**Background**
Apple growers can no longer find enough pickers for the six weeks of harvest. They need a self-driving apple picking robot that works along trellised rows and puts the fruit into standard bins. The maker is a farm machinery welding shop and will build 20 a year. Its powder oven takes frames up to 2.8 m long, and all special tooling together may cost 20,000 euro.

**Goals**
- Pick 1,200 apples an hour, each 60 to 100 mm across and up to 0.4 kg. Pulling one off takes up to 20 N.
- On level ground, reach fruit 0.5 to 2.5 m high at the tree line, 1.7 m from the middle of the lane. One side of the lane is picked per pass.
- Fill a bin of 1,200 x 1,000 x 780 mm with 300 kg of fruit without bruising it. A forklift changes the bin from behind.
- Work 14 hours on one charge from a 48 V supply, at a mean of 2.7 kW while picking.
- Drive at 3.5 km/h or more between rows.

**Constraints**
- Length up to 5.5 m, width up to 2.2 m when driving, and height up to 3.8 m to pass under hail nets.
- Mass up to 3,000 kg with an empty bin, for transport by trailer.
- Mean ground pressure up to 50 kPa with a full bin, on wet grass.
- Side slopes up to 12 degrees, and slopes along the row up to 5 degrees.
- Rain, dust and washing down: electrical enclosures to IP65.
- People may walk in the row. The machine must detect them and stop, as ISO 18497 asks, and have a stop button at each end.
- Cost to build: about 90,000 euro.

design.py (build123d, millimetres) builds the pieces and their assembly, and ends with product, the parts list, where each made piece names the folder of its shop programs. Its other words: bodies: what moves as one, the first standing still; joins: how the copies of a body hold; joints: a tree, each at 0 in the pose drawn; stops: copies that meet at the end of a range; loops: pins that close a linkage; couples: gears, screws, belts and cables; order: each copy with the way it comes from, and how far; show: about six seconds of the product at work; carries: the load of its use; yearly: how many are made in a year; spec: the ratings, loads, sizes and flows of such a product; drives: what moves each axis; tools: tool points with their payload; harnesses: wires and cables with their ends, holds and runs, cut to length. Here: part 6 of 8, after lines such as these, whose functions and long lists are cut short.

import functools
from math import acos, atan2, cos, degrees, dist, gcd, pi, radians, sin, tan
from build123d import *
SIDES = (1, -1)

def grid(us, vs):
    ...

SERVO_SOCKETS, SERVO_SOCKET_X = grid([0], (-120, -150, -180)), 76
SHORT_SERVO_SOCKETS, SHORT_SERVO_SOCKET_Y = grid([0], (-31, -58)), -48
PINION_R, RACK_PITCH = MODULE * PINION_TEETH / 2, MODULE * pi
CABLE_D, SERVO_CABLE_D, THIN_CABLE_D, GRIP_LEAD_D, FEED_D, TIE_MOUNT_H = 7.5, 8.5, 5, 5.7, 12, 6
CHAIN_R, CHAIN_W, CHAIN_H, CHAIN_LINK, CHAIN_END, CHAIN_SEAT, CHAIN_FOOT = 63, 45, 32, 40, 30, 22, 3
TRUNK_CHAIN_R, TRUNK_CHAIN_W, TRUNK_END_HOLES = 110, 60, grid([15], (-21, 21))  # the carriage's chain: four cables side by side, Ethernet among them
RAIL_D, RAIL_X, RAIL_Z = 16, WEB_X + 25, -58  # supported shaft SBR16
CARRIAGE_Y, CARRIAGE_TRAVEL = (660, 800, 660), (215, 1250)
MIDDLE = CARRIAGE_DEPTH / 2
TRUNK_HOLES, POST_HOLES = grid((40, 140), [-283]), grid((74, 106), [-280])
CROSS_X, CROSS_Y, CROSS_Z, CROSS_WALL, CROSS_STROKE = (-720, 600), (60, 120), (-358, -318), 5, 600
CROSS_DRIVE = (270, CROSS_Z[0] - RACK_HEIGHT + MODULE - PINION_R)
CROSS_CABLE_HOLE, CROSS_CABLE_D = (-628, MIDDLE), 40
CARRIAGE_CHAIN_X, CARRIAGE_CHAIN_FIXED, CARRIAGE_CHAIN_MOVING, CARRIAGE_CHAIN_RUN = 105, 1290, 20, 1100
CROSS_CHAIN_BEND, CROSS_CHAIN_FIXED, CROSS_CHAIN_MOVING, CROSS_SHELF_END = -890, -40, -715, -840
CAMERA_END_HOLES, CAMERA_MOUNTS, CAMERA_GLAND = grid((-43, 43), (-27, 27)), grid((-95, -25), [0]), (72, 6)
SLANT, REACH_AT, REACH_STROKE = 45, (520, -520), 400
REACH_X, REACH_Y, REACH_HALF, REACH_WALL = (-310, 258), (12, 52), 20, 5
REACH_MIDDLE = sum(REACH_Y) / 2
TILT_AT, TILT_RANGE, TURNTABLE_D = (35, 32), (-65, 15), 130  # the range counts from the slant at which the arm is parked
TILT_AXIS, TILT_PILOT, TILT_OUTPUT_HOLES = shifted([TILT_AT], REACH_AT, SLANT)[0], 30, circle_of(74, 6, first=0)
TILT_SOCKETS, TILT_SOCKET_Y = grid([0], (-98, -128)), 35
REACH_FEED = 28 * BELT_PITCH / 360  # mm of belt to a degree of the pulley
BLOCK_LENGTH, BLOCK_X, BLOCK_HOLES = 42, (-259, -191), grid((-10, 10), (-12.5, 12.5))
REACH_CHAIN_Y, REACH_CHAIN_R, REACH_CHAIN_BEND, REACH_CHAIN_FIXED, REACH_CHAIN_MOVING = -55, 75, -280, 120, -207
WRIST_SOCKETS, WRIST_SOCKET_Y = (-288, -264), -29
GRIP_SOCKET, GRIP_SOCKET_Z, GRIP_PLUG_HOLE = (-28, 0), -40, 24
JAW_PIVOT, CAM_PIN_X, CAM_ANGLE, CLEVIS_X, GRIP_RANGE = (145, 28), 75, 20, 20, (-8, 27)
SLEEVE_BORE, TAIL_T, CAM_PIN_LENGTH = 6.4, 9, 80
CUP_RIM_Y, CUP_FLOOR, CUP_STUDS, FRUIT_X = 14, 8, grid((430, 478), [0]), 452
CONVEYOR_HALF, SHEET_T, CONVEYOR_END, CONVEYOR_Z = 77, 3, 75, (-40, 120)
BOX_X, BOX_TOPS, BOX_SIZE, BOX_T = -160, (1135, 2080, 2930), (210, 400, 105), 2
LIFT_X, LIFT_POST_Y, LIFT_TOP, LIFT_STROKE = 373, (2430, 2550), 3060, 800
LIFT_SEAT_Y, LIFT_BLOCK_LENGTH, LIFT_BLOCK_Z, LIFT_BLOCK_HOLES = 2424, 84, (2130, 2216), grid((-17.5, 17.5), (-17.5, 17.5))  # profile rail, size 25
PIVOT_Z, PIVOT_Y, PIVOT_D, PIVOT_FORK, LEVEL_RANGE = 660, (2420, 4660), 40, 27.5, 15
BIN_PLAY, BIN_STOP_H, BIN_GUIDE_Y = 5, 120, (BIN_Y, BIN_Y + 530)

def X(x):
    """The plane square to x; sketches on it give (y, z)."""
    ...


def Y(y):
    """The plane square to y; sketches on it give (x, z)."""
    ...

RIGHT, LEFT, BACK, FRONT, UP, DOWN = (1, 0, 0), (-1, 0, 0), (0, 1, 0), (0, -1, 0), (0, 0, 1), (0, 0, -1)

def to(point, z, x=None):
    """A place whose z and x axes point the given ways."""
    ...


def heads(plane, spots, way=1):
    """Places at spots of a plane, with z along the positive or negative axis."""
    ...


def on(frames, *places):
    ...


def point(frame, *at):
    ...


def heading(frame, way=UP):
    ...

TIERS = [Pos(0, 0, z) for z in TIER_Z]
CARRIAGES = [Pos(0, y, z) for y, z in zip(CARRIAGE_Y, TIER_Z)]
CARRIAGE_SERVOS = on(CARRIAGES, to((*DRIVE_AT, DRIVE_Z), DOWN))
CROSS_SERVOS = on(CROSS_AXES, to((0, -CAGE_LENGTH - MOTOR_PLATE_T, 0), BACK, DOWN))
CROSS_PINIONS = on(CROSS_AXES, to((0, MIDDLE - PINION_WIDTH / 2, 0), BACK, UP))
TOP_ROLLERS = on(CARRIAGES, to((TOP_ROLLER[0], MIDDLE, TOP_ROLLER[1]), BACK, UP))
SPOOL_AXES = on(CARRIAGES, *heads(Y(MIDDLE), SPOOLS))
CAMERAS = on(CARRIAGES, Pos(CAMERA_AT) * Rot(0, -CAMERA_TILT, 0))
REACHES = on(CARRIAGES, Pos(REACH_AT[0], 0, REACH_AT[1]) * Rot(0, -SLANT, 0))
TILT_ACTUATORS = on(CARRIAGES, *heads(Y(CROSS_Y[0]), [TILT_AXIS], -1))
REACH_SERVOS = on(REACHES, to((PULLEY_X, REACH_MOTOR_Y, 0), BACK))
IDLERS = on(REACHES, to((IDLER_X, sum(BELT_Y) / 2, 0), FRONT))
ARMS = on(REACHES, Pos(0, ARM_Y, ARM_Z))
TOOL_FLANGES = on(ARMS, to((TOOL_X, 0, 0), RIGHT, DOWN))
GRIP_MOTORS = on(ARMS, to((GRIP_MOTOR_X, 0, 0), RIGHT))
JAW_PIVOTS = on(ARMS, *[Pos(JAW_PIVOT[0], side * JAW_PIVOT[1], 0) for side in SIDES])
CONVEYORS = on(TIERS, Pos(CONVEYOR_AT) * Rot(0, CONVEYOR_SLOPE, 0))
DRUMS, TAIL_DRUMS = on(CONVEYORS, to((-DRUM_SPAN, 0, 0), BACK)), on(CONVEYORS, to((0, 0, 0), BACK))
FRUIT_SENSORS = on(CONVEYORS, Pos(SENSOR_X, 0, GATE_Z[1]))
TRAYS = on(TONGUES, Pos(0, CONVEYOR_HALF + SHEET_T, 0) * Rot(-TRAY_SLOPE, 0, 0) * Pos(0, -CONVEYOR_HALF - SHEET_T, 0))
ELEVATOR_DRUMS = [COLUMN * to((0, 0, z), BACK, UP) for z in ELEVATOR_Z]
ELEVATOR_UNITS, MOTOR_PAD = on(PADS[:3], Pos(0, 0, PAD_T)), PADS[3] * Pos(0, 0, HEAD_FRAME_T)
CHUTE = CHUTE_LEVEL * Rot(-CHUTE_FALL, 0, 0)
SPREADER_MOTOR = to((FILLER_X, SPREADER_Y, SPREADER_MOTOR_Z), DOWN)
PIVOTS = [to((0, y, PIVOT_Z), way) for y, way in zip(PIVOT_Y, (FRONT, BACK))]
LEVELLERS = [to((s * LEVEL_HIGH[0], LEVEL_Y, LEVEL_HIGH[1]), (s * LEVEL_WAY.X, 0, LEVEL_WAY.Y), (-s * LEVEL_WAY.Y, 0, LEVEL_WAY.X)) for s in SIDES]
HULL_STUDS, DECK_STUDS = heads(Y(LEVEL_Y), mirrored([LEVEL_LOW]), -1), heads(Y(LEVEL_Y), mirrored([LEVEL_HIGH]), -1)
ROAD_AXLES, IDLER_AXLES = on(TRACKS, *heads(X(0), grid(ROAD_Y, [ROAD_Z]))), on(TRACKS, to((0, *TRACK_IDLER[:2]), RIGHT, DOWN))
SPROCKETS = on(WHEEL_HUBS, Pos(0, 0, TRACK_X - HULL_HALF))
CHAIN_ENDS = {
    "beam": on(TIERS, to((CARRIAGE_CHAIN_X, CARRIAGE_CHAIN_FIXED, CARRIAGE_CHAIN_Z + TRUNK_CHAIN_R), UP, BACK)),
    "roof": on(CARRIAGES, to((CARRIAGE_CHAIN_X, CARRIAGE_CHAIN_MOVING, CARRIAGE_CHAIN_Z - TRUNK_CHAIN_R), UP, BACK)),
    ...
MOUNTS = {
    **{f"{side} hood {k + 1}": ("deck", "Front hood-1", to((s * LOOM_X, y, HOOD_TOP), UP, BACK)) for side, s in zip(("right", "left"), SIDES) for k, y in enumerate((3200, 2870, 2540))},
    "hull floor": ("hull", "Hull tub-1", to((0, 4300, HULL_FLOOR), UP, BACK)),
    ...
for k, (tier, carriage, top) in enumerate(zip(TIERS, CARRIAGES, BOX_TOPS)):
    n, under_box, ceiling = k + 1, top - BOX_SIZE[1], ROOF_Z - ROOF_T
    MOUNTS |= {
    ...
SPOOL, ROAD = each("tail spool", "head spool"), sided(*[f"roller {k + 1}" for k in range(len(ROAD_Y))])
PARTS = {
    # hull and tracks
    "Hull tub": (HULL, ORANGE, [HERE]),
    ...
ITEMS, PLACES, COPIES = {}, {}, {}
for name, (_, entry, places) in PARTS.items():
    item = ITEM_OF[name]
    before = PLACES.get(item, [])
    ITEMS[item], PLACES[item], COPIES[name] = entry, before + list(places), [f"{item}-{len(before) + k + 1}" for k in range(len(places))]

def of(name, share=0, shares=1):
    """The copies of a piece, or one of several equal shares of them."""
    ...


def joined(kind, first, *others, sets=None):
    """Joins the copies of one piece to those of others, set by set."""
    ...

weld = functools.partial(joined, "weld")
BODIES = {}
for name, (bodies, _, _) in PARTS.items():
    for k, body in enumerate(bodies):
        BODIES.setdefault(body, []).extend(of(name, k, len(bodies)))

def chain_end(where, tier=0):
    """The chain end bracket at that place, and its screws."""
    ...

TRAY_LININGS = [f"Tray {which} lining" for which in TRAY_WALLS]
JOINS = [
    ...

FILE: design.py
    *[join for tier in ("Low", "Middle", "Top") for join in weld(f"{tier} gusset", "Upright", f"{tier} strap")],
    *[[gusset, tube, "weld"] for tier, tube in zip(("Low", "Middle", "Top"), of("Beam tube")) for gusset in of(f"{tier} gusset")],
    *weld("Carriage roof", "Carriage plate", "End wall", "Horn", "Drive wall"), *weld("Carriage plate", "End wall", sets=len(TIERS)),
    *weld("Horn", "Drive wall", "Drive plate", "Roller plate"), *weld("Cage flange", "Cage side"),
    *[[plate, copy, "weld"] for k, plate in enumerate(of("Carriage plate")[::2]) for copy in of("Cage side", k, len(TIERS)) + of("Camera arm", k, len(TIERS))],
    *[[bracket, f"Carriage plate-{k // 4 * 2 + k % 2 + 1}", "weld"] for k, bracket in enumerate(of("Adjuster bracket"))],
    *weld("Cross rail", "Tilt hanger", "Cross buffer lug", "Cross chain shelf"), *weld("Reach beam", "Slant plate", "Reach end plate", "Reach chain bracket"), *weld("Reach end plate", "Reach motor plate"),
    *weld("Arm tube", "Arm bulkhead"),
    *weld("Main box", "Main box end"), *weld("Main box lid", "Main lid end"), *weld("Tier box", "Tier box top", "Tier box bottom"), *weld("Tier box lid", "Tier lid end"),
    *weld("Conveyor side", "Conveyor bed", "Conveyor end", "Feed comb", "Ramp comb"), *weld("Conveyor bed", "Bed runner"), *weld("Tray rib", "Conveyor end", "Catch tray"),
    *[join for wall in ("Column front", "Column back") for join in weld(wall, "Column inlet side", "Column outlet side", "Column crown", "Outlet hood", "Outlet floor")],
    *weld("Column inlet side", "Inlet lip"), *[[pad, wall, "weld"] for pad, wall in zip(of("Bearing pad") + of("Head frame") + of("Foot bearing pad"), ["Column back-1", "Column front-1"] * 2)],
    *weld("Lift plate", "Boom", "Boom lug", "Filler chain lug", "Lift dog"), *weld("Boom", "Boom lug"), ["Boom-1", "Filler channel-1", "weld"], [*of("Filler channel"), "weld"],
    *weld("Filler channel", "Spreader bracket"),
    *weld("Spreader tube", "Spreader hub", "Spreader disc"),
    # fits, pins and nuts. Screws without a lock nut are set with thread lock, those through a box's wall with thread sealant
    *joined("press", "Pivot bush", "Pivot boss"), *joined("press", "Spool bearing outer ring", "Spool"), *joined("press", "Board standoff", "Tier box"),
    # Pins are pressed only in the steel shafts; in hubs and clevis they are a push fit, and the arm's walls keep the cam pin in
    *joined("press", "Cross pinion pin", "Cross pinion", "Cross shaft"),
    *joined("press", "Elevator drum pin", "Elevator drum"), ["Elevator drum pin-1", "Elevator foot shaft-1", "press"], ["Elevator drum pin-2", "Elevator head shaft-1", "press"],
    *joined("press", "Wrist shaft", "Wrist bearing inner ring"), *joined("glue", "Wrist shaft", "Wrist motor shaft"),  # the k5 seats are drawn at their nominal size
    *joined("press", "Tool dowel", "Wrist shaft"), *joined("press", "Cam pin", "Clevis"), *joined("snap", "Finger cup", "Finger"),
    *joined("press", "Clevis insert", "Clevis"), *joined("press", "Jaw insert", "Jaw root"),  # knurled and melted in
    *joined("press", "Main box clinch nut", "Main box"), *joined("press", "Column clinch nut", "Column back"),
    *joined("press", "Box clinch nut", "Column front"), *joined("press", "Tier lid clinch nut", "Tier box"), *joined("press", "Main lid clinch nut", "Main box"),
    *joined("press", "Gate cover nut", "Counting gate"), *joined("press", "Tail plate nut", "Conveyor side"),
    *joined("crimp", "Stub rivet nut", "Deck rear beam"), *joined("crimp", "Bumper rivet nut", "Bumper"), *joined("crimp", "Scanner rivet nut", "Side arm"),
    # bought clamp hubs; their slits and screws are undrawn
    *joined("clamp", "Coupling", "Cross servo shaft", "Cross shaft"), *joined("clamp", "Reach pulley", "Reach servo shaft"),
    *joined("clamp", "Elevator gearmotor output", "Elevator head shaft"),
    # soft linings, glass and the bin
    *joined("glue", "Catch tray", "Tray pad", *TRAY_LININGS), *joined("glue", "Conveyor lining", "Conveyor side"), *joined("glue", "Feed comb pad", "Feed comb"), *joined("glue", "Ramp comb pad", "Ramp comb"),
    *joined("glue", "Inlet lip pad", "Inlet lip"), *joined("glue", "Outlet floor pad", "Outlet floor"), *joined("glue", "Outlet hood pad", "Outlet hood"), *joined("glue", "Chute", "Chute liner", "Chute wall liner"),
    *[[baffle, of("Chute wall liner")[1 - k % 2], "glue"] for k, baffle in enumerate(of("Chute baffle"))], *joined("glue", "Filler side liner", "Filler channel"),
    *[[baffle, liner, "glue"] for side, liner in zip(("Right", "Left"), of("Filler side liner")) for baffle in of(f"{side} baffle")],
    *joined("glue", "Filler liner", "Filler channel"), *joined("glue", "Spreader mat", "Spreader disc", "Spreader pad"), *joined("glue", "Spreader cushion", "Spreader disc"),
    *joined("glue", "Hull tub", "Hull lid gasket", "Hatch gasket"), *joined("press", "Hull lid spacer", "Hull lid gasket"), *joined("press", "Hatch spacer", "Hatch gasket"),
    *joined("glue", "Port gasket", "Main box"), *joined("glue", "Tier box gasket", "Tier box lid"), *joined("glue", "Main box gasket", "Main box lid"),
    *joined("glue", "Camera window", "Camera bezel"), *joined("rests", "Fruit bin", "Stand rail"),
    *[[mount, host, "glue"] for mount, (_, host, _) in zip(of("Tie mount"), MOUNTS.values())],
]


def joint(kind, body, parent, frame, way=UP, travel=None):
    """A joint that bears the name of the body that it moves."""
    return {"name": body, "type": kind, "on": parent, "moves": body, "at": point(frame, 0, 0, 0), "axis": heading(frame, way), **({"range": list(travel)} if travel else {})}


def drive(name, fixed, moving, rated, peak, speed, brake=False):
    return {"joint": name, "by": [fixed, moving], "rated": rated, "peak": peak, "speed": speed, "brake": brake}


hinge, slide = functools.partial(joint, "hinge"), functools.partial(joint, "slide")
JOINTS = [hinge("deck", "hull", PIVOTS[1], travel=(-LEVEL_RANGE, LEVEL_RANGE)), hinge("elevator", "deck", ELEVATOR_DRUMS[1]), hinge("elevator foot", "deck", ELEVATOR_DRUMS[0]),
          slide("filler", "deck", Pos(LIFT_X, LIFT_SEAT_Y - 15, LIFT_BLOCK_Z[0]), UP, (0, LIFT_STROKE)), hinge("spreader", "filler", SPREADER_MOTOR)]
# Both level cylinders move the deck: the first follows the tilt sensor, the second is given the first one's current, so that they share the load and cannot fight.
# Only the first is named. The "brake" of deck, elevator and filler is a screw or worm that locks itself
# A tier's belt holds each apple under its counting gate until the count and the elevator's encoder say that empty flights are passing.
# The filler follows its level sensor, and keeps the spreader's cushion 20 mm above the fruit.
DRIVES = [drive("deck", "Level cylinder-1", "Level cylinder rod-1", 5600, 7000, 2, True), drive("elevator", "Elevator gearmotor-1", "Elevator gearmotor output-1", 25, 45, 230, True),
          drive("filler", "Lift cylinder-1", "Lift cylinder rod-1", 1000, 1500, 20, True), drive("spreader", "Spreader motor-1", "Spreader motor shaft-1", 5, 12, 240)]
COUPLES = [{"follows": "elevator foot", "drive": "elevator", "between": of("Elevator drum"), "belt": "Elevator belt-1"}]
STOPS = [{"joint": "filler", "at": at, "between": ["Lift dog-1", of("Lift buffer")[k]]} for k, at in enumerate((0, LIFT_STROKE))]
LOOPS, TOOLS = [], []

for k, side in enumerate(("right", "left")):
    n = k + 1
    JOINTS += [hinge(f"{side} sprocket", "hull", Pos(SPROCKETS[k].position), RIGHT), hinge(f"{side} idler", "hull", IDLER_AXLES[k]),
               hinge(f"{side} leveller", "deck", DECK_STUDS[k]), slide(f"{side} leveller rod", f"{side} leveller", LEVELLERS[k])]
    LOOPS.append({"between": [f"{side} leveller rod", "hull"], "at": point(HULL_STUDS[k], 0, 0, 0), "axis": BACK})
    COUPLES.append({"follows": f"{side} idler", "drive": f"{side} sprocket", "between": [f"Track idler-{n}", f"Sprocket-{n}"], "belt": f"Rubber track-{n}"})
    DRIVES.append(drive(f"{side} sprocket", f"Track motor-{n}", f"Track motor hub-{n}", 650, 1800, 340, True))
# Road wheels, spools and top rollers are turned by what runs on them; they have no couple
JOINTS += [hinge(body, "hull", axle) for body, axle in zip(ROAD, ROAD_AXLES)]

# Over the carriage's last 170 mm, beside the tray, the controller keeps the cross slide drawn in.
# A pick twists the positive way, which winds the gripper's lead close round the arm; past 90 degrees the other way the wrist turns only at full reach.
# Parked, the lowest arm clears the ground over the deck's whole range. With the deck rolled more than 3 degrees toward the trees, the controller
# runs its reach out before its cross slide, and shortens that slide's stroke, so that the arm stays 50 mm above the track soles.
for k, y in enumerate(CARRIAGE_Y):
    n, travel = k + 1, [end - y for end in CARRIAGE_TRAVEL]
    carriage, cross, tilt, reach, twist, grip = (f"{body} {n}" for body in ("carriage", "cross slide", "tilt", "reach", "twist", "grip"))
    JOINTS += [slide(carriage, "deck", CARRIAGES[k] * Pos(RAIL_X, MIDDLE, RAIL_Z), BACK, travel),
               slide(cross, carriage, CARRIAGES[k] * Pos(CROSS_DRIVE[0], MIDDLE, sum(CROSS_Z) / 2), RIGHT, (0, CROSS_STROKE)),
               hinge(tilt, cross, TILT_ACTUATORS[k], travel=TILT_RANGE) | {"after": {cross: CROSS_STROKE}},  # the beam's tail swings once it is out from under the carriage
               slide(reach, tilt, REACHES[k] * Pos(BLOCK_X[1], REACH_MIDDLE, -REACH_HALF - 7), RIGHT, (0, REACH_STROKE)),
               hinge(twist, reach, TOOL_FLANGES[k], travel=(-180, 180)), slide(grip, twist, GRIP_MOTORS[k], UP, GRIP_RANGE),
               hinge(f"far jaw {n}", twist, JAW_PIVOTS[2 * k]), hinge(f"near jaw {n}", twist, JAW_PIVOTS[2 * k + 1], DOWN),
               hinge(f"carriage pinion {n}", carriage, CARRIAGE_SERVOS[k], DOWN), hinge(f"cross pinion {n}", carriage, CROSS_PINIONS[k]),
               hinge(f"top roller {n}", carriage, TOP_ROLLERS[k]), hinge(f"tail spool {n}", carriage, SPOOL_AXES[2 * k]), hinge(f"head spool {n}", carriage, SPOOL_AXES[2 * k + 1]),
               hinge(f"reach pulley {n}", tilt, REACH_SERVOS[k], DOWN, (0, REACH_STROKE / REACH_FEED)), hinge(f"reach idler {n}", tilt, IDLERS[k]),
               hinge(f"belt drum {n}", "deck", DRUMS[k]), hinge(f"tail drum {n}", "deck", TAIL_DRUMS[k])]
    # The first two turn their pinions; they are rated at the rack, in N
    DRIVES += [drive(carriage, of("Carriage servo")[k], of("Carriage servo shaft")[k], 330, 700, 800, True), drive(cross, of("Cross servo")[k], of("Cross servo shaft")[k], 330, 700, 800, True),
               drive(tilt, f"Tilt actuator-{n}", f"Tilt actuator output-{n}", 38, 110, 110, True),
               drive(f"reach pulley {n}", f"Reach servo-{n}", f"Reach servo shaft-{n}", 3, 8, 2570, True), drive(twist, f"Wrist motor-{n}", f"Wrist motor shaft-{n}", 1.8, 4, 720),
               drive(grip, f"Grip motor-{n}", f"Grip rod-{n}", 130, 200, 75), drive(f"belt drum {n}", f"Drum motor-{n}", f"Drum motor shell-{n}", 3, 7, 380)]
    COUPLES += [{"follows": f"carriage pinion {n}", "drive": carriage, "ratio": degrees(1 / PINION_R), "between": [f"Carriage pinion-{n}", f"Beam rack-{n}"]},
                {"follows": f"cross pinion {n}", "drive": cross, "ratio": degrees(1 / PINION_R), "between": [f"Cross pinion-{n}", f"Cross rack-{n}"]},
                # The clamp is no wheel: it rides on the belt's lower strand
                {"follows": reach, "drive": f"reach pulley {n}", "ratio": REACH_FEED, "between": [f"Belt clamp-{n}", f"Reach pulley-{n}"], "belt": f"Reach belt-{n}"},
                {"follows": f"reach idler {n}", "drive": f"reach pulley {n}", "between": [f"Reach idler-{n}", f"Reach pulley-{n}"], "belt": f"Reach belt-{n}"},
                {"follows": f"tail drum {n}", "drive": f"belt drum {n}", "between": [f"Tail drum-{n}", f"Drum motor shell-{n}"], "belt": f"Tier belt-{n}"}]
    LOOPS += [{"between": [f"{jaw} jaw {n}", grip], "type": "slot", "at": point(ARMS[k], CAM_PIN_X, 0, side * (TAIL_T + 1) / 2), "axis": heading(ARMS[k]),
               "along": heading(ARMS[k] * Rot(0, 0, side * CAM_ANGLE), RIGHT)} for jaw, side in zip(("far", "near"), SIDES)]
    for end in (0, 1):
        m = 2 * k + end + 1
        STOPS += [{"joint": carriage, "at": travel[end], "between": [f"Carriage plate-{m}", f"Beam buffer-{m}"]},
                  {"joint": cross, "at": end * CROSS_STROKE, "between": [f"Cross buffer-{m}", f"Chain post-{n}" if end else f"End wall-{2 * n}"]},
                  {"joint": reach, "at": end * REACH_STROKE, "between": [f"Reach guide block-{m}", of("Reach buffer")[m - 1]]}]
    TOOLS.append({"on": f"Finger cup-{2 * n}", "at": point(ARMS[k], FRUIT_X, 0, 0), "payload_kg": 0.4})


# ================================================================ order of assembly
def put(copies, way=UP, travel=200):
    return [{"put": [copies] if isinstance(copies, str) else list(copies), "from": list(way), "travel": travel}]


def one_by_one(copies, way=UP, travel=200):
    return [step for copy in copies for step in put(copy, way, travel)]


def led(copies, *moves):
    """Brings pieces in along several straight moves, listed from their place outward."""
    return [{"put": [copies] if isinstance(copies, str) else list(copies), "path": [list(move) for move in moves]}]


def raised(steps, copies):
    """These steps are done with those copies run to the top of the filler's lift."""
    return [step | {"aside": {copy: [0, 0, LIFT_STROKE] for copy in copies}} for step in steps]


def wound(*copies):
    """Belts are threaded and laced, chains laid in link by link, tracks levered over the slack idler: all stand as wound"""
    return [{"put": [copy], "in_place": "wound"} for copy in copies]


def axial(copies, travel=40, way=UP):
    """Screws, nuts, pins and rings come in along their own axes."""
    ways = {}
    for copy in copies:
        name, _, number = copy.rpartition("-")
        ways.setdefault(tuple(heading(PLACES[name][int(number) - 1], way)), []).append(copy)
    return [step for direction, together in ways.items() for step in put(together, direction, travel)]


def group(name, *steps):
    return [{"group": name, "steps": sum(steps, [])}]


def fit_chain_end(where, tier=0):
    bracket, screws = chain_end(where, tier)
    return axial([bracket], 30) + (led(screws, (0, 0, 45), (0, -200, 0), (-800, 0, 0)) if where == "roof" else axial(screws, 32))


def bolt_caged_bearing(tier):
    """The front pinion bearing's nuts come in through the cage's side windows."""
    bolts, nuts = (of(f"Pinion bearing {part}", 2 * tier, 2 * len(TIERS)) for part in ("bolt", "nut"))
    windows = [step for nut, s in zip(nuts, (-1, 1)) for step in led(nut, (0, -30, 0), (6 * s, 0, -14 * s), (60 * s, 0, 0), (0, -900, 0))]
    return led(bolts, (0, 66, 0), (0, 0, -300)) + windows


def fit_elevator_bearing(k, way):
    mine = functools.partial(of, share=k, shares=len(ELEVATOR_UNITS))
    return (put(mine("Elevator bearing") + mine("Elevator bearing insert"), way, 60) + axial(mine("Elevator bearing washer") + mine("Take-up washer"), 10)
            + axial(mine("Take-up nut"), 3) + axial(mine("Take-up bolt"), 45))


def fit_tie_mounts(*hosts):
    return [step for mount, (_, host, _) in zip(of("Tie mount"), MOUNTS.values()) if host in hosts for step in axial([mount], 10)]


def carrier_order():
    right, left = (functools.partial(of, share=k, shares=2) for k in (0, 1))
    steps = [put("Hull tub-1"), put(of("Hull rib"), BACK, 1800), put("Hull front-1", FRONT), put("Hull rear-1", BACK), axial(of("Pivot boss") + of("Stud doubler")), axial(of("Level stud", 0, 2), 100),
             axial(of("Hull end rib"), 100, BACK), axial(of("Hull end rail"), 100, BACK), put(of("Hull middle rail") + of("Lashing lug")), put("Scanner plate-1", FRONT)]
    for mine, way, plates in ((right, RIGHT, (1, 2)), (left, LEFT, (4, 3))):
        steps += [put(mine("Frame tie"), way), put(f"Track frame plate-{plates[0]}", way), put(mine("Jack wall"), way), put(f"Track frame plate-{plates[1]}", way), put(mine("Track frame top"))]
    steps.append(axial(of("Pivot bush")))
    for mine, way in ((right, RIGHT), (left, LEFT)):
        steps += [put(mine("Track motor") + mine("Track motor hub"), way, 400), led(mine("Track motor bolt with thread lock"), [-300 * v for v in way], (0, -80, 0), (0, 0, 500)), put(mine("Sprocket"), way), axial(mine("Sprocket bolt"), 50),
                  axial(mine("Jack lock nut")), axial(mine("Jack screw"), 70), put(mine("Idler yoke") + mine("Track idler"), FRONT, 400),
                  *[put(wheel, DOWN) for wheel in zip(mine("Road wheel axle"), mine("Road wheel"))]]
    steps += [put(of("Axle shim"), DOWN), axial(of("Axle bolt with thread lock")), wound(*of("Rubber track")),
              axial(["Charge socket-1", "Key switch-1", "Battery isolator-1"], 50), axial(["Charge socket nut-1", "Key switch nut-1", "Isolator nut-1"]), fit_tie_mounts("Hull tub-1", "Hull front-1"),
              axial(of("Hull breather")), put(of("Drain valve"), DOWN, 30), put("Front safety scanner-1", FRONT), axial(of("Front scanner screw")),
              led("Battery-1", (0, 0, 5), (0, 78, 0), (0, 0, 500)), axial(of("Battery bolt")), put(of("Traction inverter"), UP, 500), axial(of("Inverter screw")), put(of("Terminal cover")), axial(of("Terminal cover screw")),
              put(["Hull lid gasket-1", "Hatch gasket-1"]), axial(of("Hull lid spacer") + of("Hatch spacer")),
              group("hull lid", put("Hull lid-1"), axial(["Supply gland-2"]), axial(["Supply gland nut-2"])), put("@hull lid"), axial(of("Hull lid screw with thread lock")),
              group("deck frame", put(of("Deck beam") + of("Deck rear beam")), put("Deck side-1", RIGHT), put("Deck side-2", LEFT), put(of("Deck boss")), put(of("Front pivot lug") + of("Rear pivot lug"), DOWN),
                    put(of("Level ear"), FRONT), axial(of("Level stud", 1, 2), 100), axial(of("Stub rivet nut"))),
              put("@deck frame"), axial(of("Pivot pin"), 80), axial(of("Pivot circlip"), 12, DOWN), fit_tie_mounts("Deck beam-1"),
              group("front hood", put("Front hood-1"), axial(["Supply gland-1"]), axial(["Supply gland nut-1"])), put("@front hood"), put("Rear hood-1"), axial(of("Hood washer")), axial(of("Hood screw")), fit_tie_mounts("Front hood-1"),
              group("main box", put("Main box-1"), put(of("Main box end")), axial(of("Main box clinch nut") + of("Main lid clinch nut")), put("Port gasket-1", BACK, 40)), put("@main box"),
              axial(of("Main box bolt with thread lock")), led("Vehicle controller-1", (0, 15, 0), (0, 0, 200)), put("Computer-1"), axial(of("Controller screw")),
              group("adapter", put("Base beam-1"), put("Side arm-1", FRONT), put(of("Arm lug"), DOWN), put(of("Skid"), BACK), put(of("Skid plate"), DOWN),
                    put(of("Lift foot lug"), BACK), put(of("Tower leg")), axial(of("Tower collar"), 100, RIGHT),
                    *[put(of("Tower rib")[k::3]) + axial(of("Tower shell")[2 * k::4], 100, RIGHT) + axial(of("Tower shell")[2 * k + 1::4], 100, RIGHT) for k in (0, 1)], put(of("Tower rib")[2::3]),
                    one_by_one(["Portal beam-1", "Portal web-1", "Portal web rib-1"], FRONT), put("Portal chain lug-1", BACK), put(["Lift post-1", "Long chute post-1", "Left chute post-1"]), put(["Lift post cap-1", "Lower chute bearer-1"]),
                    put(of("Outrigger"), FRONT), put(of("Outrigger flange"), FRONT)),
              put("@adapter", UP, 300), led(of("Adapter bolt with thread lock"), (0, 0, 50), (0, 200, 0), (0, 0, 400)), fit_tie_mounts("Portal web-1"), axial(of("Scanner rivet nut")), axial(of("Safety scanner")),
              *[put(pair, FRONT) for pair in zip(of("Level cylinder"), of("Level cylinder rod"))], axial(of("Stud circlip"), 12),
              group("bin stand", put(of("Stand cross rail")), put("Stand rail-1", RIGHT), put("Stand rail-2", LEFT), put(of("Stand post") + of("Stand strut"), DOWN),
                    put(of("Stand foot") + of("Bumper"), DOWN), put(of("Bumper stub"), FRONT), put(of("Stub plate"), FRONT), put(of("Guard strut") + of("Guard post"), BACK), put(of("Guard rail")),
                    put(of("Bin stop") + of("Stand ledge") + of("Console")), put(of("Console top") + of("Bin guide")), axial(of("Bumper rivet nut"))),
              put("@bin stand", UP, 400), led(of("Stand bolt with thread lock"), (0, 0, 50), (0, -150, 0), (0, 0, 600)), axial(of("Stub bolt"), 25), axial(["Emergency stop button-1"], 45), axial(["Stop button nut-1"], 230),
              led(of("Warning lamp") + of("Radar"), (0, 0, 22), (0, 200, 0))]
    return sum(steps, [])


def handling_order():
    saddles = [of(f"{tier} gusset") for tier in ("Low", "Middle", "Top")]
    steps = [group("ladder", put(of("Beam tube")), put(of("Under tube"), RIGHT), put(of("Upright"), LEFT),
                   *[put([gussets[k] for gussets in saddles], FRONT, 1600 if k > 1 else 150) for k in (3, 2, 1, 0)],
                   put(of("Root web"), RIGHT), put(of("Low strap") + of("Middle strap") + of("Top strap"), RIGHT), put(of("Beam web"), DOWN, 400),
                   put(of("Beam cap")), put("Stop plate-1", LEFT), axial(of("Front buffer seat") + of("Rear buffer seat")),
                   put("Mast-1", BACK), put(of("Root gusset"), LEFT), put(of("Chain shelf")), put(of("Mast flange"), BACK), put(of("Column stay"), LEFT), put("Short chute post-1"),
                   axial(of("Upper chute bearer"), 100, LEFT), axial(of("Stub chute post"), 100, LEFT)),
             put("@ladder", FRONT), axial(of("Flange bolt"), 50), axial(of("Flange nut"), 25), fit_tie_mounts("Root gusset-1"),
             put(of("Round rail") + of("Beam rack"), RIGHT), axial(of("Round rail screw"), 15), axial(of("Beam rack screw"), 25), axial(of("Beam buffer")),
             put(of("Wear strip")[::2], RIGHT), put(of("Wear strip")[1::2], DOWN, 60), axial(of("Wear strip screw")),
             axial(of("Beam grommet") + ["Emergency stop button-2"], 45), axial(["Stop button nut-2"], 45), put("Front radar-1", FRONT), axial(of("Front radar screw")),
             *[fit_chain_end("beam", k) for k in range(len(TIERS))],
             group("column front", put("Column front-1"), axial(of("Box clinch nut"))),
             group("head drum", put("Elevator drum-2"), put("Elevator head shaft-1", FRONT, 300), put("Elevator drum pin-2", UP, 45)),
             group("column", put("Column back-1"), axial(of("Column clinch nut")),
                   one_by_one(["Column inlet side-1", "Column outlet side-1", "Column crown-1", "Outlet hood-1"], FRONT), axial(["Outlet floor-1"], 220, FRONT), put("@column front", FRONT),
                   axial(of("Bearing pad") + of("Head frame") + of("Foot bearing pad")), axial(["Outlet floor pad-1"], 250, BACK), put("Outlet hood pad-1", DOWN, 270), put(of("Inlet lip"), RIGHT), axial(of("Inlet lip pad"), 30),
                   fit_elevator_bearing(2, BACK), put("@head drum", FRONT, 300), axial(["Motor pad-1"], 90), axial(of("Motor pad screw")),
                   put("Elevator drum-1", DOWN, 300), put("Elevator foot shaft-1", FRONT, 300), put("Elevator drum pin-1", DOWN, 45),
                   fit_elevator_bearing(0, BACK), fit_elevator_bearing(1, FRONT),
                   axial(of("Elevator bearing set screw"), 10), put(["Elevator gearmotor-1", "Elevator gearmotor output-1"], FRONT), axial(of("Elevator gearmotor screw"), 17), wound("Elevator belt-1")),
             put("@column", LEFT, 600), axial(of("Column screw"), 70),
             one_by_one(of("Chute post sleeve"), UP, 100), group("chute", put("Chute-1"), axial(of("Chute liner"), 160), put(of("Chute wall liner"), heading(CHUTE)), put(of("Chute baffle"), heading(CHUTE))),
             led("@chute", [70 * v for v in heading(CHUTE, BACK)], (0, 0, 400)), axial(of("Chute washer")), axial(of("Chute screw"), 60), axial(of("Chute nut")),
             put("Lift rail seat-1", FRONT, 60), put(of("Lift guide rail") + of("Lift guide block"), FRONT, 60),
             axial(of("Lift guide screw")[3:], 32), raised(axial(of("Lift guide screw")[:3], 32), of("Lift guide block")), axial(of("Lift buffer"), 20), axial(of("Lift buffer screw"), 25),
             group("spreader", put("Spreader disc-1"), put("Spreader tube-1"), put("Spreader hub-1"), put(of("Spreader mat")), put("Spreader pad-1"), put(of("Spreader cushion"), DOWN)),
             group("filler", put("Boom-1"), put("Lift plate-1", FRONT), put(of("Boom lug"), DOWN), put("Filler chain lug-1", FRONT), put("Lift dog-1", BACK), one_by_one(of("Filler channel"), LEFT), put("Spreader bracket-1", BACK),
                   put("Filler liner-1", FRONT), put(of("Filler side liner"), FRONT), put(of("Right baffle") + of("Left baffle"), FRONT), put(of("Filler brush"), FRONT), axial(of("Brush screw"), 15), axial(of("Lift plate grommet")), fit_tie_mounts("Lift plate-1"),
                   put(["Spreader motor-1", "Spreader motor shaft-1"]), axial(of("Spreader motor screw")), axial(of("Level sensor")),
                   put("@spreader", DOWN), axial(of("Spreader washer"), 150), axial(of("Spreader screw with thread lock"), 150)),
             led("@filler", (0, -2, 0), (0, 0, 30), (-130, 0, 0), (0, 1500, 0)), axial(of("Lift plate screw"), 27),
             put(["Lift cylinder-1", "Lift cylinder rod-1"], BACK), put(of("Lift cylinder shim"), BACK), *[axial([bolt], 70) + axial([nut], 25) for bolt, nut in zip(of("Lift cylinder bolt"), of("Lift cylinder nut"))],
             fit_chain_end("portal"), fit_chain_end("filler"), wound("Filler chain loop-1", "Filler chain strand-1")]
    return sum(steps, [])

def tier_order(k):
    n, c = k + 1, functools.partial(of, share=k, shares=len(TIERS))
    out, back, over, under = (heading(REACHES[k], way) for way in (RIGHT, LEFT, UP, DOWN))
    belt_up, belt_down = heading(CONVEYORS[k]), heading(CONVEYORS[k], DOWN)
    beam_chain = ("Carriage chain {}-1", "Middle carriage chain {}-1", "Carriage chain {}-2")[k]
    pairs = lambda first, second: list(zip(c(first), c(second)))
    bolted = lambda piece, j: sum((axial(of(f"{piece} {part}", 2 * k + j, 2 * len(TIERS)), travel) for part, travel in (("bolt", 42), ("nut", 22))), [])
    conveyor = [group(f"gate {n}", put(c("Counting gate")), axial(c("Gate cover nut")), put(c("Gate cover"), FRONT), axial(c("Gate cover screw")), axial(c("Fruit sensor")), axial(c("Sensor nut"))),
                *[group(f"conveyor side {2 * k + j + 1}", put(side), axial(c("Tail plate nut")[2 * j:2 * j + 2])) for j, side in enumerate(c("Conveyor side"))],
                group(f"conveyor {n}", put(f"@conveyor side {2 * n - 1}"), put(c("Conveyor bed") + c("Feed comb") + c("Ramp comb"), BACK), put(f"@conveyor side {2 * n}", BACK), axial(c("Conveyor end"), 100, RIGHT),
                      axial(c("Bed runner"), 20), axial(c("Tray rib")), axial(c("Catch tray")), axial(c("Feed comb pad") + c("Ramp comb pad"), 250), axial(c("Tray pad"), 150), *[put(c(lining), heading(TRAYS[k])) for lining in TRAY_LININGS],
                      put(c("Tail drum axle") + c("Tail drum"), belt_down), put(c("Tail plate")[0], FRONT), put(c("Tail plate")[1], BACK), axial(c("Tail drum bolt with thread lock") + c("Tail plate screw")),
                      put(f"@gate {n}", belt_up), axial(c("Gate screw")), axial(c("Gate nut")),
                      *[led(lining, (0, y, 0), [60 * v for v in belt_up], [800 * v for v in heading(CONVEYORS[k], LEFT)]) for lining, y in zip(c("Conveyor lining"), (30, -30))]),
                put(f"@conveyor {n}", RIGHT, 400), axial(c("Conveyor bolt with thread lock"), 19),
                led(c("Drum motor") + c("Drum motor shell"), [60 * v for v in belt_down], (0, 0, -90), (60, 0, -25), (0, 400, 0)), axial(c("Drum nut"), 22), wound(*c("Tier belt")),
                group(f"box {n}", put(c("Tier box")), axial(c("Tier box top") + c("Tier box bottom"), 110), axial(c("Board standoff"), 20, DOWN), axial(c("Tier lid clinch nut")), axial(c("Box gland") + c("Arm feed gland") + c("Thin box gland") + c("Feed gland")),
                      axial(c("Box gland nut") + c("Thin box gland nut") + c("Feed gland nut"), 15), axial(c("Tier board"), 120), axial(c("Board screw"))),
                put(f"@box {n}", FRONT), axial(c("Tier box washer")), axial(c("Tier box screw"))]
    frame = [put(c("Carriage roof")), put(c("End wall"), DOWN), put(c("Carriage plate"), DOWN), put(c("Drive wall")), put(c("Drive plate")), put(c("Horn")), put(c("Roller plate"), LEFT),
             one_by_one(c("Cage side") + c("Cage flange") + c("Camera arm"), FRONT), axial(c("Adjuster bracket"), 40, FRONT),
             axial(c("Cable grommet"), 20), fit_tie_mounts(*c("Carriage roof"), *c("Carriage plate"))]
    spools = [group(f"spool {2 * k + j + 1}", put(c("Spool")[j]), put(pairs("Spool bearing outer ring", "Spool bearing inner ring")[2 * j], FRONT), put(c("Spool inner spacer")[j], BACK),
                    put(pairs("Spool bearing outer ring", "Spool bearing inner ring")[2 * j + 1], BACK)) for j in (0, 1)]
    rail = group(f"cross rail {n}", put(c("Cross rail")), put(c("Tilt hanger"), BACK), put(c("Cross buffer lug") + c("Cross chain shelf")), put(c("Cross rack"), DOWN), axial(c("Cross rack washer"), 60), axial(c("Cross rack screw with thread lock"), 60),
                 axial(c("Cross rail grommet")), axial(c("Cross buffer")), put(c("Tilt actuator") + c("Tilt actuator output"), FRONT), axial(c("Tilt actuator screw")))
    bearings, rollers = pairs("Pinion bearing", "Pinion bearing insert"), pairs("Roller bearing", "Roller bearing insert")
    carriage = [group(f"coupling {n}", put(c("Coupling")), put(c("Cross shaft key"), BACK)),
                group(f"carriage {n}", *frame, put(c("Carriage servo") + c("Carriage servo shaft")), axial(c("Carriage servo screw"), 20),
                      led(c("Carriage pinion"), (0, 0, -32), (-400, 0, 0)), axial(c("Pinion washer")), axial(c("Pinion screw with thread lock")), axial(c("Cam follower"), 22), axial(c("Cam follower nut")),
                      led(f"@coupling {n}", (0, 21, 0), (0, 0, -100)), put(c("Cross servo") + c("Cross servo shaft"), FRONT), axial(c("Cross servo screw"), 20),
                      put(c("Top roller"), DOWN, 300), put(c("Top roller shaft"), BACK, 260), axial(c("Top roller sleeve"), 100), put(rollers[0], FRONT, 50), put(rollers[1], BACK, 50), bolted("Roller bearing", 0), bolted("Roller bearing", 1),
                      axial(c("Roller bearing set screw"), 10), put(bearings[0], DOWN), bolt_caged_bearing(k), put(f"@cross rail {n}", DOWN, 300),
                      put(c("Cross pinion"), DOWN), put(c("Cross shaft"), BACK, 320), axial(c("Cross pinion pin")), put(bearings[1], BACK, 50), bolted("Pinion bearing", 1), axial(c("Pinion bearing set screw"), 10),
                      put(f"@spool {2 * k + 1}", DOWN, 250), led(f"@spool {2 * k + 2}", (0, 0, -12), (-15, 0, -10), (0, 0, -250)), put(c("Spool outer spacer"), DOWN), axial(c("Spool axle plate"), 40, FRONT),
                      axial(c("Adjuster lock nut"), 15), put(c("Eye bolt"), DOWN, 60), axial(c("Spool axle"), 260), axial(c("Spool axle nut")), axial(c("Adjuster nut"), 32)),
                led(f"@carriage {n}", (0, 0, -16), (1200, 0, 0)), put(c("Grooved roller")[::2], UP, 60), *[led(roller, (0, y, 0), (0, 0, -8), (150, 0, 0)) for roller, y in zip(c("Grooved roller")[1::2], (-100, 100))],
                axial(c("Grooved roller bolt"), 32), put(c("Chain post"), LEFT), axial(c("Chain post screw with thread lock"), 15)]
    reach = [group(f"reach beam {n}", put(c("Reach beam")), put(c("Reach end plate"), out), put(c("Reach motor plate"), FRONT), put(c("Reach chain bracket"), over), put(c("Slant plate"), BACK),
                   led(c("Reach pulley"), (0, 2, 0), [100 * v for v in over]), put(c("Reach servo") + c("Reach servo encoder cap") + c("Reach servo shaft"), FRONT), axial(c("Reach servo screw"), 18),
                   put(c("Reach guide rail"), under), axial(c("Reach guide screw")), one_by_one(c("Reach guide block")[::-1], back), axial(c("Reach buffer")), axial(c("Reach buffer screw")),
                   put(c("Reach idler") + c("Reach idler hub"), FRONT), put(c("Reach idler sleeve"), back), axial(c("Reach idler screw"), 85),
                   axial(c("Reach idler washer")), axial(c("Reach idler nut")), fit_chain_end("bracket", k), fit_tie_mounts(*c("Reach chain bracket")))]
    wrist = group(f"wrist {n}", put(c("Wrist housing")), put(pairs("Wrist bearing outer ring", "Wrist bearing inner ring")[0], back), put(c("Wrist spacer"), back),
                  put(pairs("Wrist bearing outer ring", "Wrist bearing inner ring")[1], back), put(c("Wrist shaft"), out), put(c("Wrist circlip"), back), axial(c("Tool dowel")),
                  put(c("Wrist motor") + c("Wrist motor shaft"), back), axial(c("Wrist motor screw"), 20), put(f"@arm tube {n}", out), axial(c("Tool screw"), 340),
                  put(f"@jaws {n}", out, 300), axial(c("Grip bracket screw")), axial(c("Jaw pivot screw"), 105), axial(c("Jaw pivot nut")))
    gripper = [group(f"arm tube {n}", put(c("Arm tube")), put(c("Arm bulkhead"), back)),
               group(f"clevis {n}", put(c("Clevis")), axial(c("Clevis insert"))),
               group(f"jaws {n}", put(c("Grip bracket")), put(c("Grip motor") + c("Grip rod"), back), axial(c("Grip motor screw"), 20), put(f"@clevis {n}", out),
                     one_by_one(c("Jaw root"), out), axial(c("Cam pin")), axial(c("Jaw sleeve"), 100), axial(c("Jaw insert")), axial(c("Jaw blade"), 40, BACK), axial(c("Jaw blade washer")), axial(c("Jaw blade screw")),
                     axial(c("Finger"), 40, BACK), axial(c("Finger screw")), *[led(nuts, (0, y, 0), [100 * v for v in over]) for nuts, y in ((c("Finger nut")[:6], -20), (c("Finger nut")[6:], 20))],
                     axial(c("Finger cup")[:1], 12, FRONT), axial(c("Finger cup")[1:], 12, FRONT)), wrist,
               group(f"slider {n}", put(c("Slider plate")), put(c("Slider guard"), FRONT), axial(c("Slider guard screw")), fit_chain_end("slider", k),
                     put(f"@wrist {n}", under), axial(c("Wrist housing screw")))]
    camera = [group(f"camera {n}", put(c("Camera case")), axial(c("Camera module"), 260, RIGHT), axial(c("Camera heat sink")), axial(c("Heat sink screw")), axial(c("Camera gland")),
                    axial(c("Camera gasket")[:1], 40, LEFT), axial(c("Camera gasket")[1:], 40, RIGHT),
                    axial(c("Camera back")), axial(c("Camera back screw")), axial(c("Camera bezel"), 40, RIGHT), axial(c("Camera bezel screw")), axial(c("Camera window"), 70, RIGHT))]
    fitting = [led(f"@reach beam {n}", (0, -3.5, 0), [100 * v for v in under]), axial(c("Slant bolt") + c("Turntable screw"), 65), put(f"@slider {n}", under, 30), axial(c("Slider washer"), 15), axial(c("Slider screw"), 15),
               wound(*c("Reach belt")), led(c("Belt clamp"), (0, -20, 0), [100 * v for v in over]), axial(c("Belt clamp screw")),
               *[fit_chain_end(where, k) for where in ("roof", "post", "tail")], *[wound(beam_chain.format(part), *c(f"Cross chain {part}"), *c(f"Reach chain {part}")) for part in ("loop", "strand")],
               axial(c("Camera screw"), 125), put(c("Camera spacer"), FRONT, 120), put(f"@camera {n}", FRONT)]
    return sum([*conveyor, *spools, rail, *carriage, *reach, *gripper, *camera, *fitting], [])


def closing_order():
    lids = [group(f"lid {n}", put(f"Tier box lid-{n}"), axial(of("Tier lid end", n - 1, len(TIERS))), axial([f"Tier box gasket-{n}"])) + put(f"@lid {n}", FRONT, 60) for n in range(1, len(TIERS) + 1)]
    outside = [host for _, host, _ in MOUNTS.values() if not host.startswith(("Carriage", "Reach", "Lift plate", "Portal web", "Front hood", "Hull", "Deck beam", "Root gusset"))]
    return sum([fit_tie_mounts(*outside), led("Hull hatch-1", (0, 0, 93), (1600, 0, 0)), led(of("Hatch screw with thread lock"), (0, 0, 105), (1600, 0, 0)), *lids, axial(of("Tier lid screw"), 12), group("main lid", put("Main box lid-1"), axial(of("Main lid end")), axial(of("Main box gasket"))),
                led("@main lid", (0, 0, 60), (1200, 0, 0)), axial(of("Main lid screw"), 12),
                raised(led("Fruit bin-1", (0, 0, BIN_STOP_H + 30), (0, 2000, 0)), BODIES["filler"] + BODIES["spreader"])], [])


def all_arms(**moves):
    return {f"{name.replace('_', ' ')} {k + 1}": value for name, values in moves.items() for k, value in enumerate(values)}


OFF_STOP = 15  # over the tray every slide stands this far from its buffer
TO_TRAY = [CARRIAGE_TRAVEL[1] - OFF_STOP - y for y in CARRIAGE_Y]
SHOW = [{"move": all_arms(carriage=(-300, -450, -150), cross_slide=(420, 480, 520), grip=[GRIP_RANGE[1]] * 3), "seconds": 1},
        {"move": all_arms(tilt=(-35, -55, 10), reach_pulley=(980, 770, 870)), "seconds": 0.8},
        {"move": all_arms(grip=(0, 0, 0)), "seconds": 0.4},
        {"move": all_arms(twist=[180] * 3, reach_pulley=(720, 510, 610)), "seconds": 0.5},
        {"move": all_arms(twist=(0, 0, 0), tilt=(0, 0, 0), reach_pulley=[round(OFF_STOP / REACH_FEED)] * 3), "seconds": 0.7},
        {"move": all_arms(cross_slide=[OFF_STOP] * 3, carriage=(200, 60, 200)), "seconds": 0.8},
        {"move": all_arms(carriage=TO_TRAY), "seconds": 0.6},
        {"move": all_arms(grip=[GRIP_RANGE[1]] * 3), "seconds": 0.4},
        {"move": {**all_arms(carriage=(0, 0, 0), cross_slide=(0, 0, 0), reach_pulley=(0, 0, 0), grip=(0, 0, 0), belt_drum=[-720] * 3),
                  "elevator": -440, "spreader": 360, "filler": 40, "deck": 3, "right sprocket": 180, "left sprocket": 180}, "seconds": 2}]


# ================================================================ wiring
def socket(name, copy, kind, place, **more):
    """A plug whose socket looks along z of that place."""
    row = list(Vector(heading(place)).cross(Vector(more["exit"]))) if "exit" in more else heading(place, RIGHT)
    return {"name": name, "on": copy, "by": kind, "at": point(place, 0, 0, 0), "out": heading(place), "row": row, **more}


def terminal(k, ref):
    """A plug or terminal block on a tier's board; it is screwed onto the cores behind the gland."""
    return {"name": f"board {k + 1} {ref}", "board": f"Tier board-{k + 1}", "ref": ref, "fitted_in_place": True, "keyed": "coding pins"}


def tie(name, count=1, thin=0, feeds=0, servos=0):
    """A tie round so many cables of each of the four sizes."""
    place = MOUNTS[name][2]
    sizes = count * [CABLE_D] + thin * [THIN_CABLE_D] + feeds * [FEED_D] + servos * [SERVO_CABLE_D]
    bundle = (1.2 if len(sizes) > 1 else 1) * sum(d * d for d in sizes) ** 0.5
    return {"name": name, "tie": f"Tie mount-{list(MOUNTS).index(name) + 1}", "at": point(place, 0, 0, TIE_MOUNT_H + bundle / 2 + 0.2), "along": heading(place, RIGHT)}


def thin_tie(name, count=1):
    return tie(name, 0, count)


def inner_tie(name, servos=0):
    """A tie inside a frame, closed while that is still bare."""
    return tie(name, 1 - servos, servos=servos) | {"after": tie(name)["tie"]}


def gland(piece, index):
    place = PARTS[piece][2][index]
    return {"name": f"{piece.lower()} {index + 1}", "by": of(piece)[index], "at": point(place, 0, 0, 10), "along": heading(place)}


def relief(where, k=0):
    place = CHAIN_ENDS[where][k]
    return {"name": f"chain at {where}", "by": chain_end(where, k)[0], "at": point(place, CHAIN_END / 2, 0, 0), "along": heading(place, LEFT)}


def in_chain(fixed, moving, strands, radius=CHAIN_R, k=0):
    start = CHAIN_ENDS[fixed][k]
    gap = (start.inverse() * CHAIN_ENDS[moving][k]).position
    crown = point(start, (gap.X - strands) / 2 - radius, 0, gap.Z / 2)
    return {"via": [relief(fixed, k), round(strands + pi * radius + CHAIN_END), crown, relief(moving, k)], "chain": True}


def hybrid(start, end, amps, supply="+48V", first_pin=1, signals=("CANH", "CANL", "ENABLE"), back="GND"):
    """Two power cores, of 1.5 mm2 above 8 A and else of 1 mm2, a screened pair and one more signal; its kind names only the signal cores' size"""
    mm2, d = (1.5, SERVO_CABLE_D) if amps > 8 else (1, CABLE_D)
    cores = zip((supply, back, *signals), (f"brown {mm2} mm2", f"blue {mm2} mm2", "yellow", "green", "grey"), (amps, amps, 0.05, 0.05, 0.05))
    return {"kind": "5x0.34 screened robot cable", "d": d, "from": start, "to": end,
            "cores": [[net, str(first_pin + k), str(k + 1), colour, load] for k, (net, colour, load) in enumerate(cores)]}


# The pins and colours of supply, return and signals at a thin cable's far end
IN_TURN = {1: "brown", 2: "blue", 3: "yellow", 4: "green"}
SENSOR_PINS = {1: "brown", 3: "blue", 4: "black", 2: "white"}  # M12 to IEC 60947-5-2; a second output lies on pin 2
CAN_PINS = {2: "red", 3: "black", 4: "white", 5: "blue", 1: "grey"}  # M12 to CiA 303-1; the wrist's outlet has its enable on pin 1


def thin(start, end, amps, nets, first_pin=1, pins=IN_TURN):
    """Without a first pin it has the same pins at both ends."""
    cores = zip(nets, pins.items(), (amps, amps, 0.05, 0.05, 0.05))
    return {"kind": "4x0.25 screened robot cable", "d": THIN_CABLE_D, "from": start, "to": end,
            "cores": [[net, str(first_pin + k if first_pin else pin), str(pin), colour, load] for k, (net, (pin, colour), load) in enumerate(cores)]}


def ethernet(start, end):
    """Four screened twisted pairs between X-coded plugs; they also power a camera (PoE)."""
    return {"kind": "Cat6 robot cable", "d": CABLE_D, "from": start, "to": end, "amps": 0.4}


def camera_plug(k, way, **more):
    """One half of the plug pair at which a camera's cable parts; it is tied to a mount under the tier's box."""
    name = f"camera plug {k + 1}"
    return socket(name, tie(name)["tie"], "M12 8", MOUNTS[name][2] * to((0, 0, TIE_MOUNT_H + 7.5), way), **more)


def harness(name, runs, cables, **more):
    """Gathers the ends and holds that the runs pass."""
    runs = [run if isinstance(run, dict) else {"via": run} for run in runs]
    stops = {stop["name"]: {key: value for key, value in stop.items() if key != "name"} for run in runs for stop in run["via"] if isinstance(stop, dict)}
    return {"name": name, "ends": {key: stop for key, stop in stops.items() if "along" not in stop}, "holds": {key: stop for key, stop in stops.items() if "along" in stop},
            "runs": [{**run, "via": [stop["name"] if isinstance(stop, dict) else stop for stop in run["via"]]} for run in runs], "cables": cables, **more}


POWER_PLUG, BUS = "M12 power 5", ("GND", "CANH", "CANL")
BOX_LEAD, THIN_BOX_LEAD, FEED_LEAD, BEFORE_LIDS = 140, 300, 146, tie(f"camera top {len(TIERS)}")["tie"]
BEFORE_HULL_LID = of("Inverter screw")[0]


def tier_harnesses(k):
    """Carriage and cross drive have a cable each; tilt, reach, wrist and gripper hang on a third as a daisy chain."""
    n, foot = k + 1, BOX_TOPS[k] - BOX_SIZE[1]
    t, c, r, a, b = (functools.partial(point, frames[k]) for frames in (TIERS, CARRIAGES, REACHES, ARMS, CONVEYORS))
    carriage, cross = (on([servos[k]], *heads(X(SERVO_SOCKET_X), SERVO_SOCKETS)) for servos in (CARRIAGE_SERVOS, CROSS_SERVOS))
    tilt = on([TILT_ACTUATORS[k]], *heads(Y(TILT_SOCKET_Y), TILT_SOCKETS))
    reach = on([REACH_SERVOS[k]], *heads(Y(SHORT_SERVO_SOCKET_Y), SHORT_SERVO_SOCKETS, -1))
    wrist = on([ARMS[k]], *heads(Y(WRIST_SOCKET_Y), grid(WRIST_SOCKETS, [0]), -1))
    motor = lambda piece, place, **more: socket(piece.lower(), of(piece)[k], POWER_PLUG, place, keyed="pins in, sleeves out", fitted_in_place=True, **more)
    lead = lambda piece, place: socket(piece.lower(), f"{piece}-{n}", "lead", place)
    low = k == 0  # the lowest box hangs further under its beam
    before_camera, trunk, roof, (tilt_x, tilt_z) = f"Reach chain strand-{n}", tie(f"trunk {n}", 2, servos=2), relief("roof", k), TILT_AXIS
    outlets = (("J4", gland("Box gland", 2 * k), 216), ("J6", gland("Box gland", 2 * k + 1), 180), ("J7", gland("Arm feed gland", k), 143))
    return [
        harness(f"Arm trunk {n}", [*[[terminal(k, ref), BOX_LEAD, outlet, length, trunk] for ref, outlet, length in outlets],
                                   [camera_plug(k, RIGHT, mates=f"Picker loom.camera plug {n}", fitted_in_place=True), 126, trunk],
                                   {"via": [trunk, 215 if low else 119, tie(f"trunk riser {n}", 2, servos=2), 350, t(58, 1490, -15), relief("beam", k)], "cover": "ties"},
                                   in_chain("beam", "roof", CARRIAGE_CHAIN_RUN, TRUNK_CHAIN_R, k),
                                   [roof, 265, c(125, 105, -250), c(195, 132, -276), inner_tie(f"roof back {n}", 1), 570, c(489, *TRUNK_HOLES[1]), c(560, 120, -150), motor("Carriage servo", carriage[2])],
                                   [roof, 270, c(125, 98, -250), c(180, 92, -279), inner_tie(f"roof front {n}"), 490, c(489, *TRUNK_HOLES[0]), c(545, 5, -243), tie(f"camera top {n}"), 285, c(570, -250, -240), c(680, -280, -232),
                                    gland("Camera gland", k), 35, lead("Camera module", CAMERAS[k] * heads(Y(-25), [CAMERA_GLAND], -1)[0])],
                                   [roof, 310, c(118, 115, -255), c(170, 155, -340), inner_tie(f"back plate {n}", 1), 575, c(185, 140, -525), c(175, 60, -570), c(205, -30, -568), c(292, -135, -545), c(310, -215, -553),
                                    motor("Cross servo", cross[2], exit=(0.6, 0.8, 0))],
                                   [roof, 228, c(102, 100, -212), c(55, 112, -174), relief("post", k)],
                                   in_chain("post", "tail", CROSS_CHAIN_FIXED + CROSS_CHAIN_MOVING - 2 * CROSS_CHAIN_BEND, k=k),
                                   {"via": [relief("tail", k), 1535, c(*CROSS_CABLE_HOLE, -322), c(-570, MIDDLE, -340), c(0, MIDDLE, -340), c(605, MIDDLE, -338),
                                            c(638, 103, -335), c(650, 133, -330), c(636, 163, -326), c(600, 175, -322), c(545, 163, -335),
                                            motor("Tilt actuator", tilt[0])], "in": f"Cross rail-{n}"}],
                [hybrid(f"board {n} J4", "carriage servo", 8.4, "CARRIAGE48"), hybrid(f"board {n} J6", "cross servo", 8.4, "CROSS48"), hybrid(f"board {n} J7", "tilt actuator", 7.6, "ARM48"),
                 ethernet(f"camera plug {n}", "camera module")], after=BEFORE_LIDS),
        harness(f"Reach drive link {n}", [[motor("Tilt actuator", tilt[1], exit=BACK), 640, c(tilt_x, 295, tilt_z + 30), c(tilt_x, 200, tilt_z), c(tilt_x, 62, tilt_z), r(62, 2, 55), inner_tie(f"reach bracket {n}"), 330,
                                           r(260, 8, 70), r(322, -25, 72), r(300, -74, 76), motor("Reach servo", reach[1], exit=heading(REACHES[k], RIGHT))]],
                [hybrid("tilt actuator", "reach servo", 5.5, "ARM48")], after=before_camera),
        harness(f"Wrist link {n}", [[motor("Reach servo", reach[0], exit=heading(REACHES[k], LEFT), after=f"Reach servo-{n}"), 79, relief("bracket", k)],
                                    in_chain("bracket", "slider", REACH_CHAIN_FIXED + REACH_CHAIN_MOVING - 2 * REACH_CHAIN_BEND, REACH_CHAIN_R, k),
                                    [relief("slider", k), 298, r(-135, -15, -80), r(-200, 30, -100), motor("Wrist motor", wrist[0])]], [hybrid("reach servo", "wrist motor", 1.4, "ARM48")], after=before_camera),
        harness(f"Gripper lead {n}", [[socket("wrist motor", f"Wrist motor-{n}", "M12 5", wrist[1], exit=heading(ARMS[k] * Rot(0, 30, 0), RIGHT)), 380, a(-160, -145, -60),
                                       socket("grip motor", f"Grip motor-{n}", "M12 5", ARMS[k] * to((*GRIP_SOCKET, GRIP_SOCKET_Z), DOWN), exit=heading(ARMS[k] * Rot(0, 0, 40), LEFT))]],
                [thin("wrist motor", "grip motor", 0.5, ("GRIP48", *BUS, "ENABLE"), None, CAN_PINS) | {"kind": "5x0.25 screened robot cable", "d": GRIP_LEAD_D}]),
        harness(f"Drum lead {n}", [[terminal(k, "J2"), THIN_BOX_LEAD, gland("Thin box gland", 3 * k + 1), 390, [-120, 1525, foot - 200], thin_tie(f"drum lead {n}"), 335, t(170, 1572, -425), t(262, 1520, -436),
                                    lead("Drum motor", DRUMS[k] * to((0, 0, -CONVEYOR_HALF - 19), DOWN))]], [thin(f"board {n} J2", "drum motor", 1.3, ("BELT48", *BUS))], after=BEFORE_LIDS),
        harness(f"Sensor lead {n}", [[terminal(k, "J3"), THIN_BOX_LEAD, gland("Thin box gland", 3 * k + 2), 300, [-90, 1520, foot - 150], thin_tie(f"sensor lead {n}"), 305 if low else 335, t(200, 1572, -385), thin_tie(f"gate {n}"), 360, b(-465, -40, 330),
                                      socket("fruit sensor", f"Fruit sensor-{n}", "M12 4", FRUIT_SENSORS[k] * Pos(0, 0, 20), exit=heading(CONVEYORS[k], LEFT))]],
                [thin(f"board {n} J3", "fruit sensor", 0.05, ("AUX48", "GND", "FRUIT"), pins=SENSOR_PINS)], after=BEFORE_LIDS),
    ]
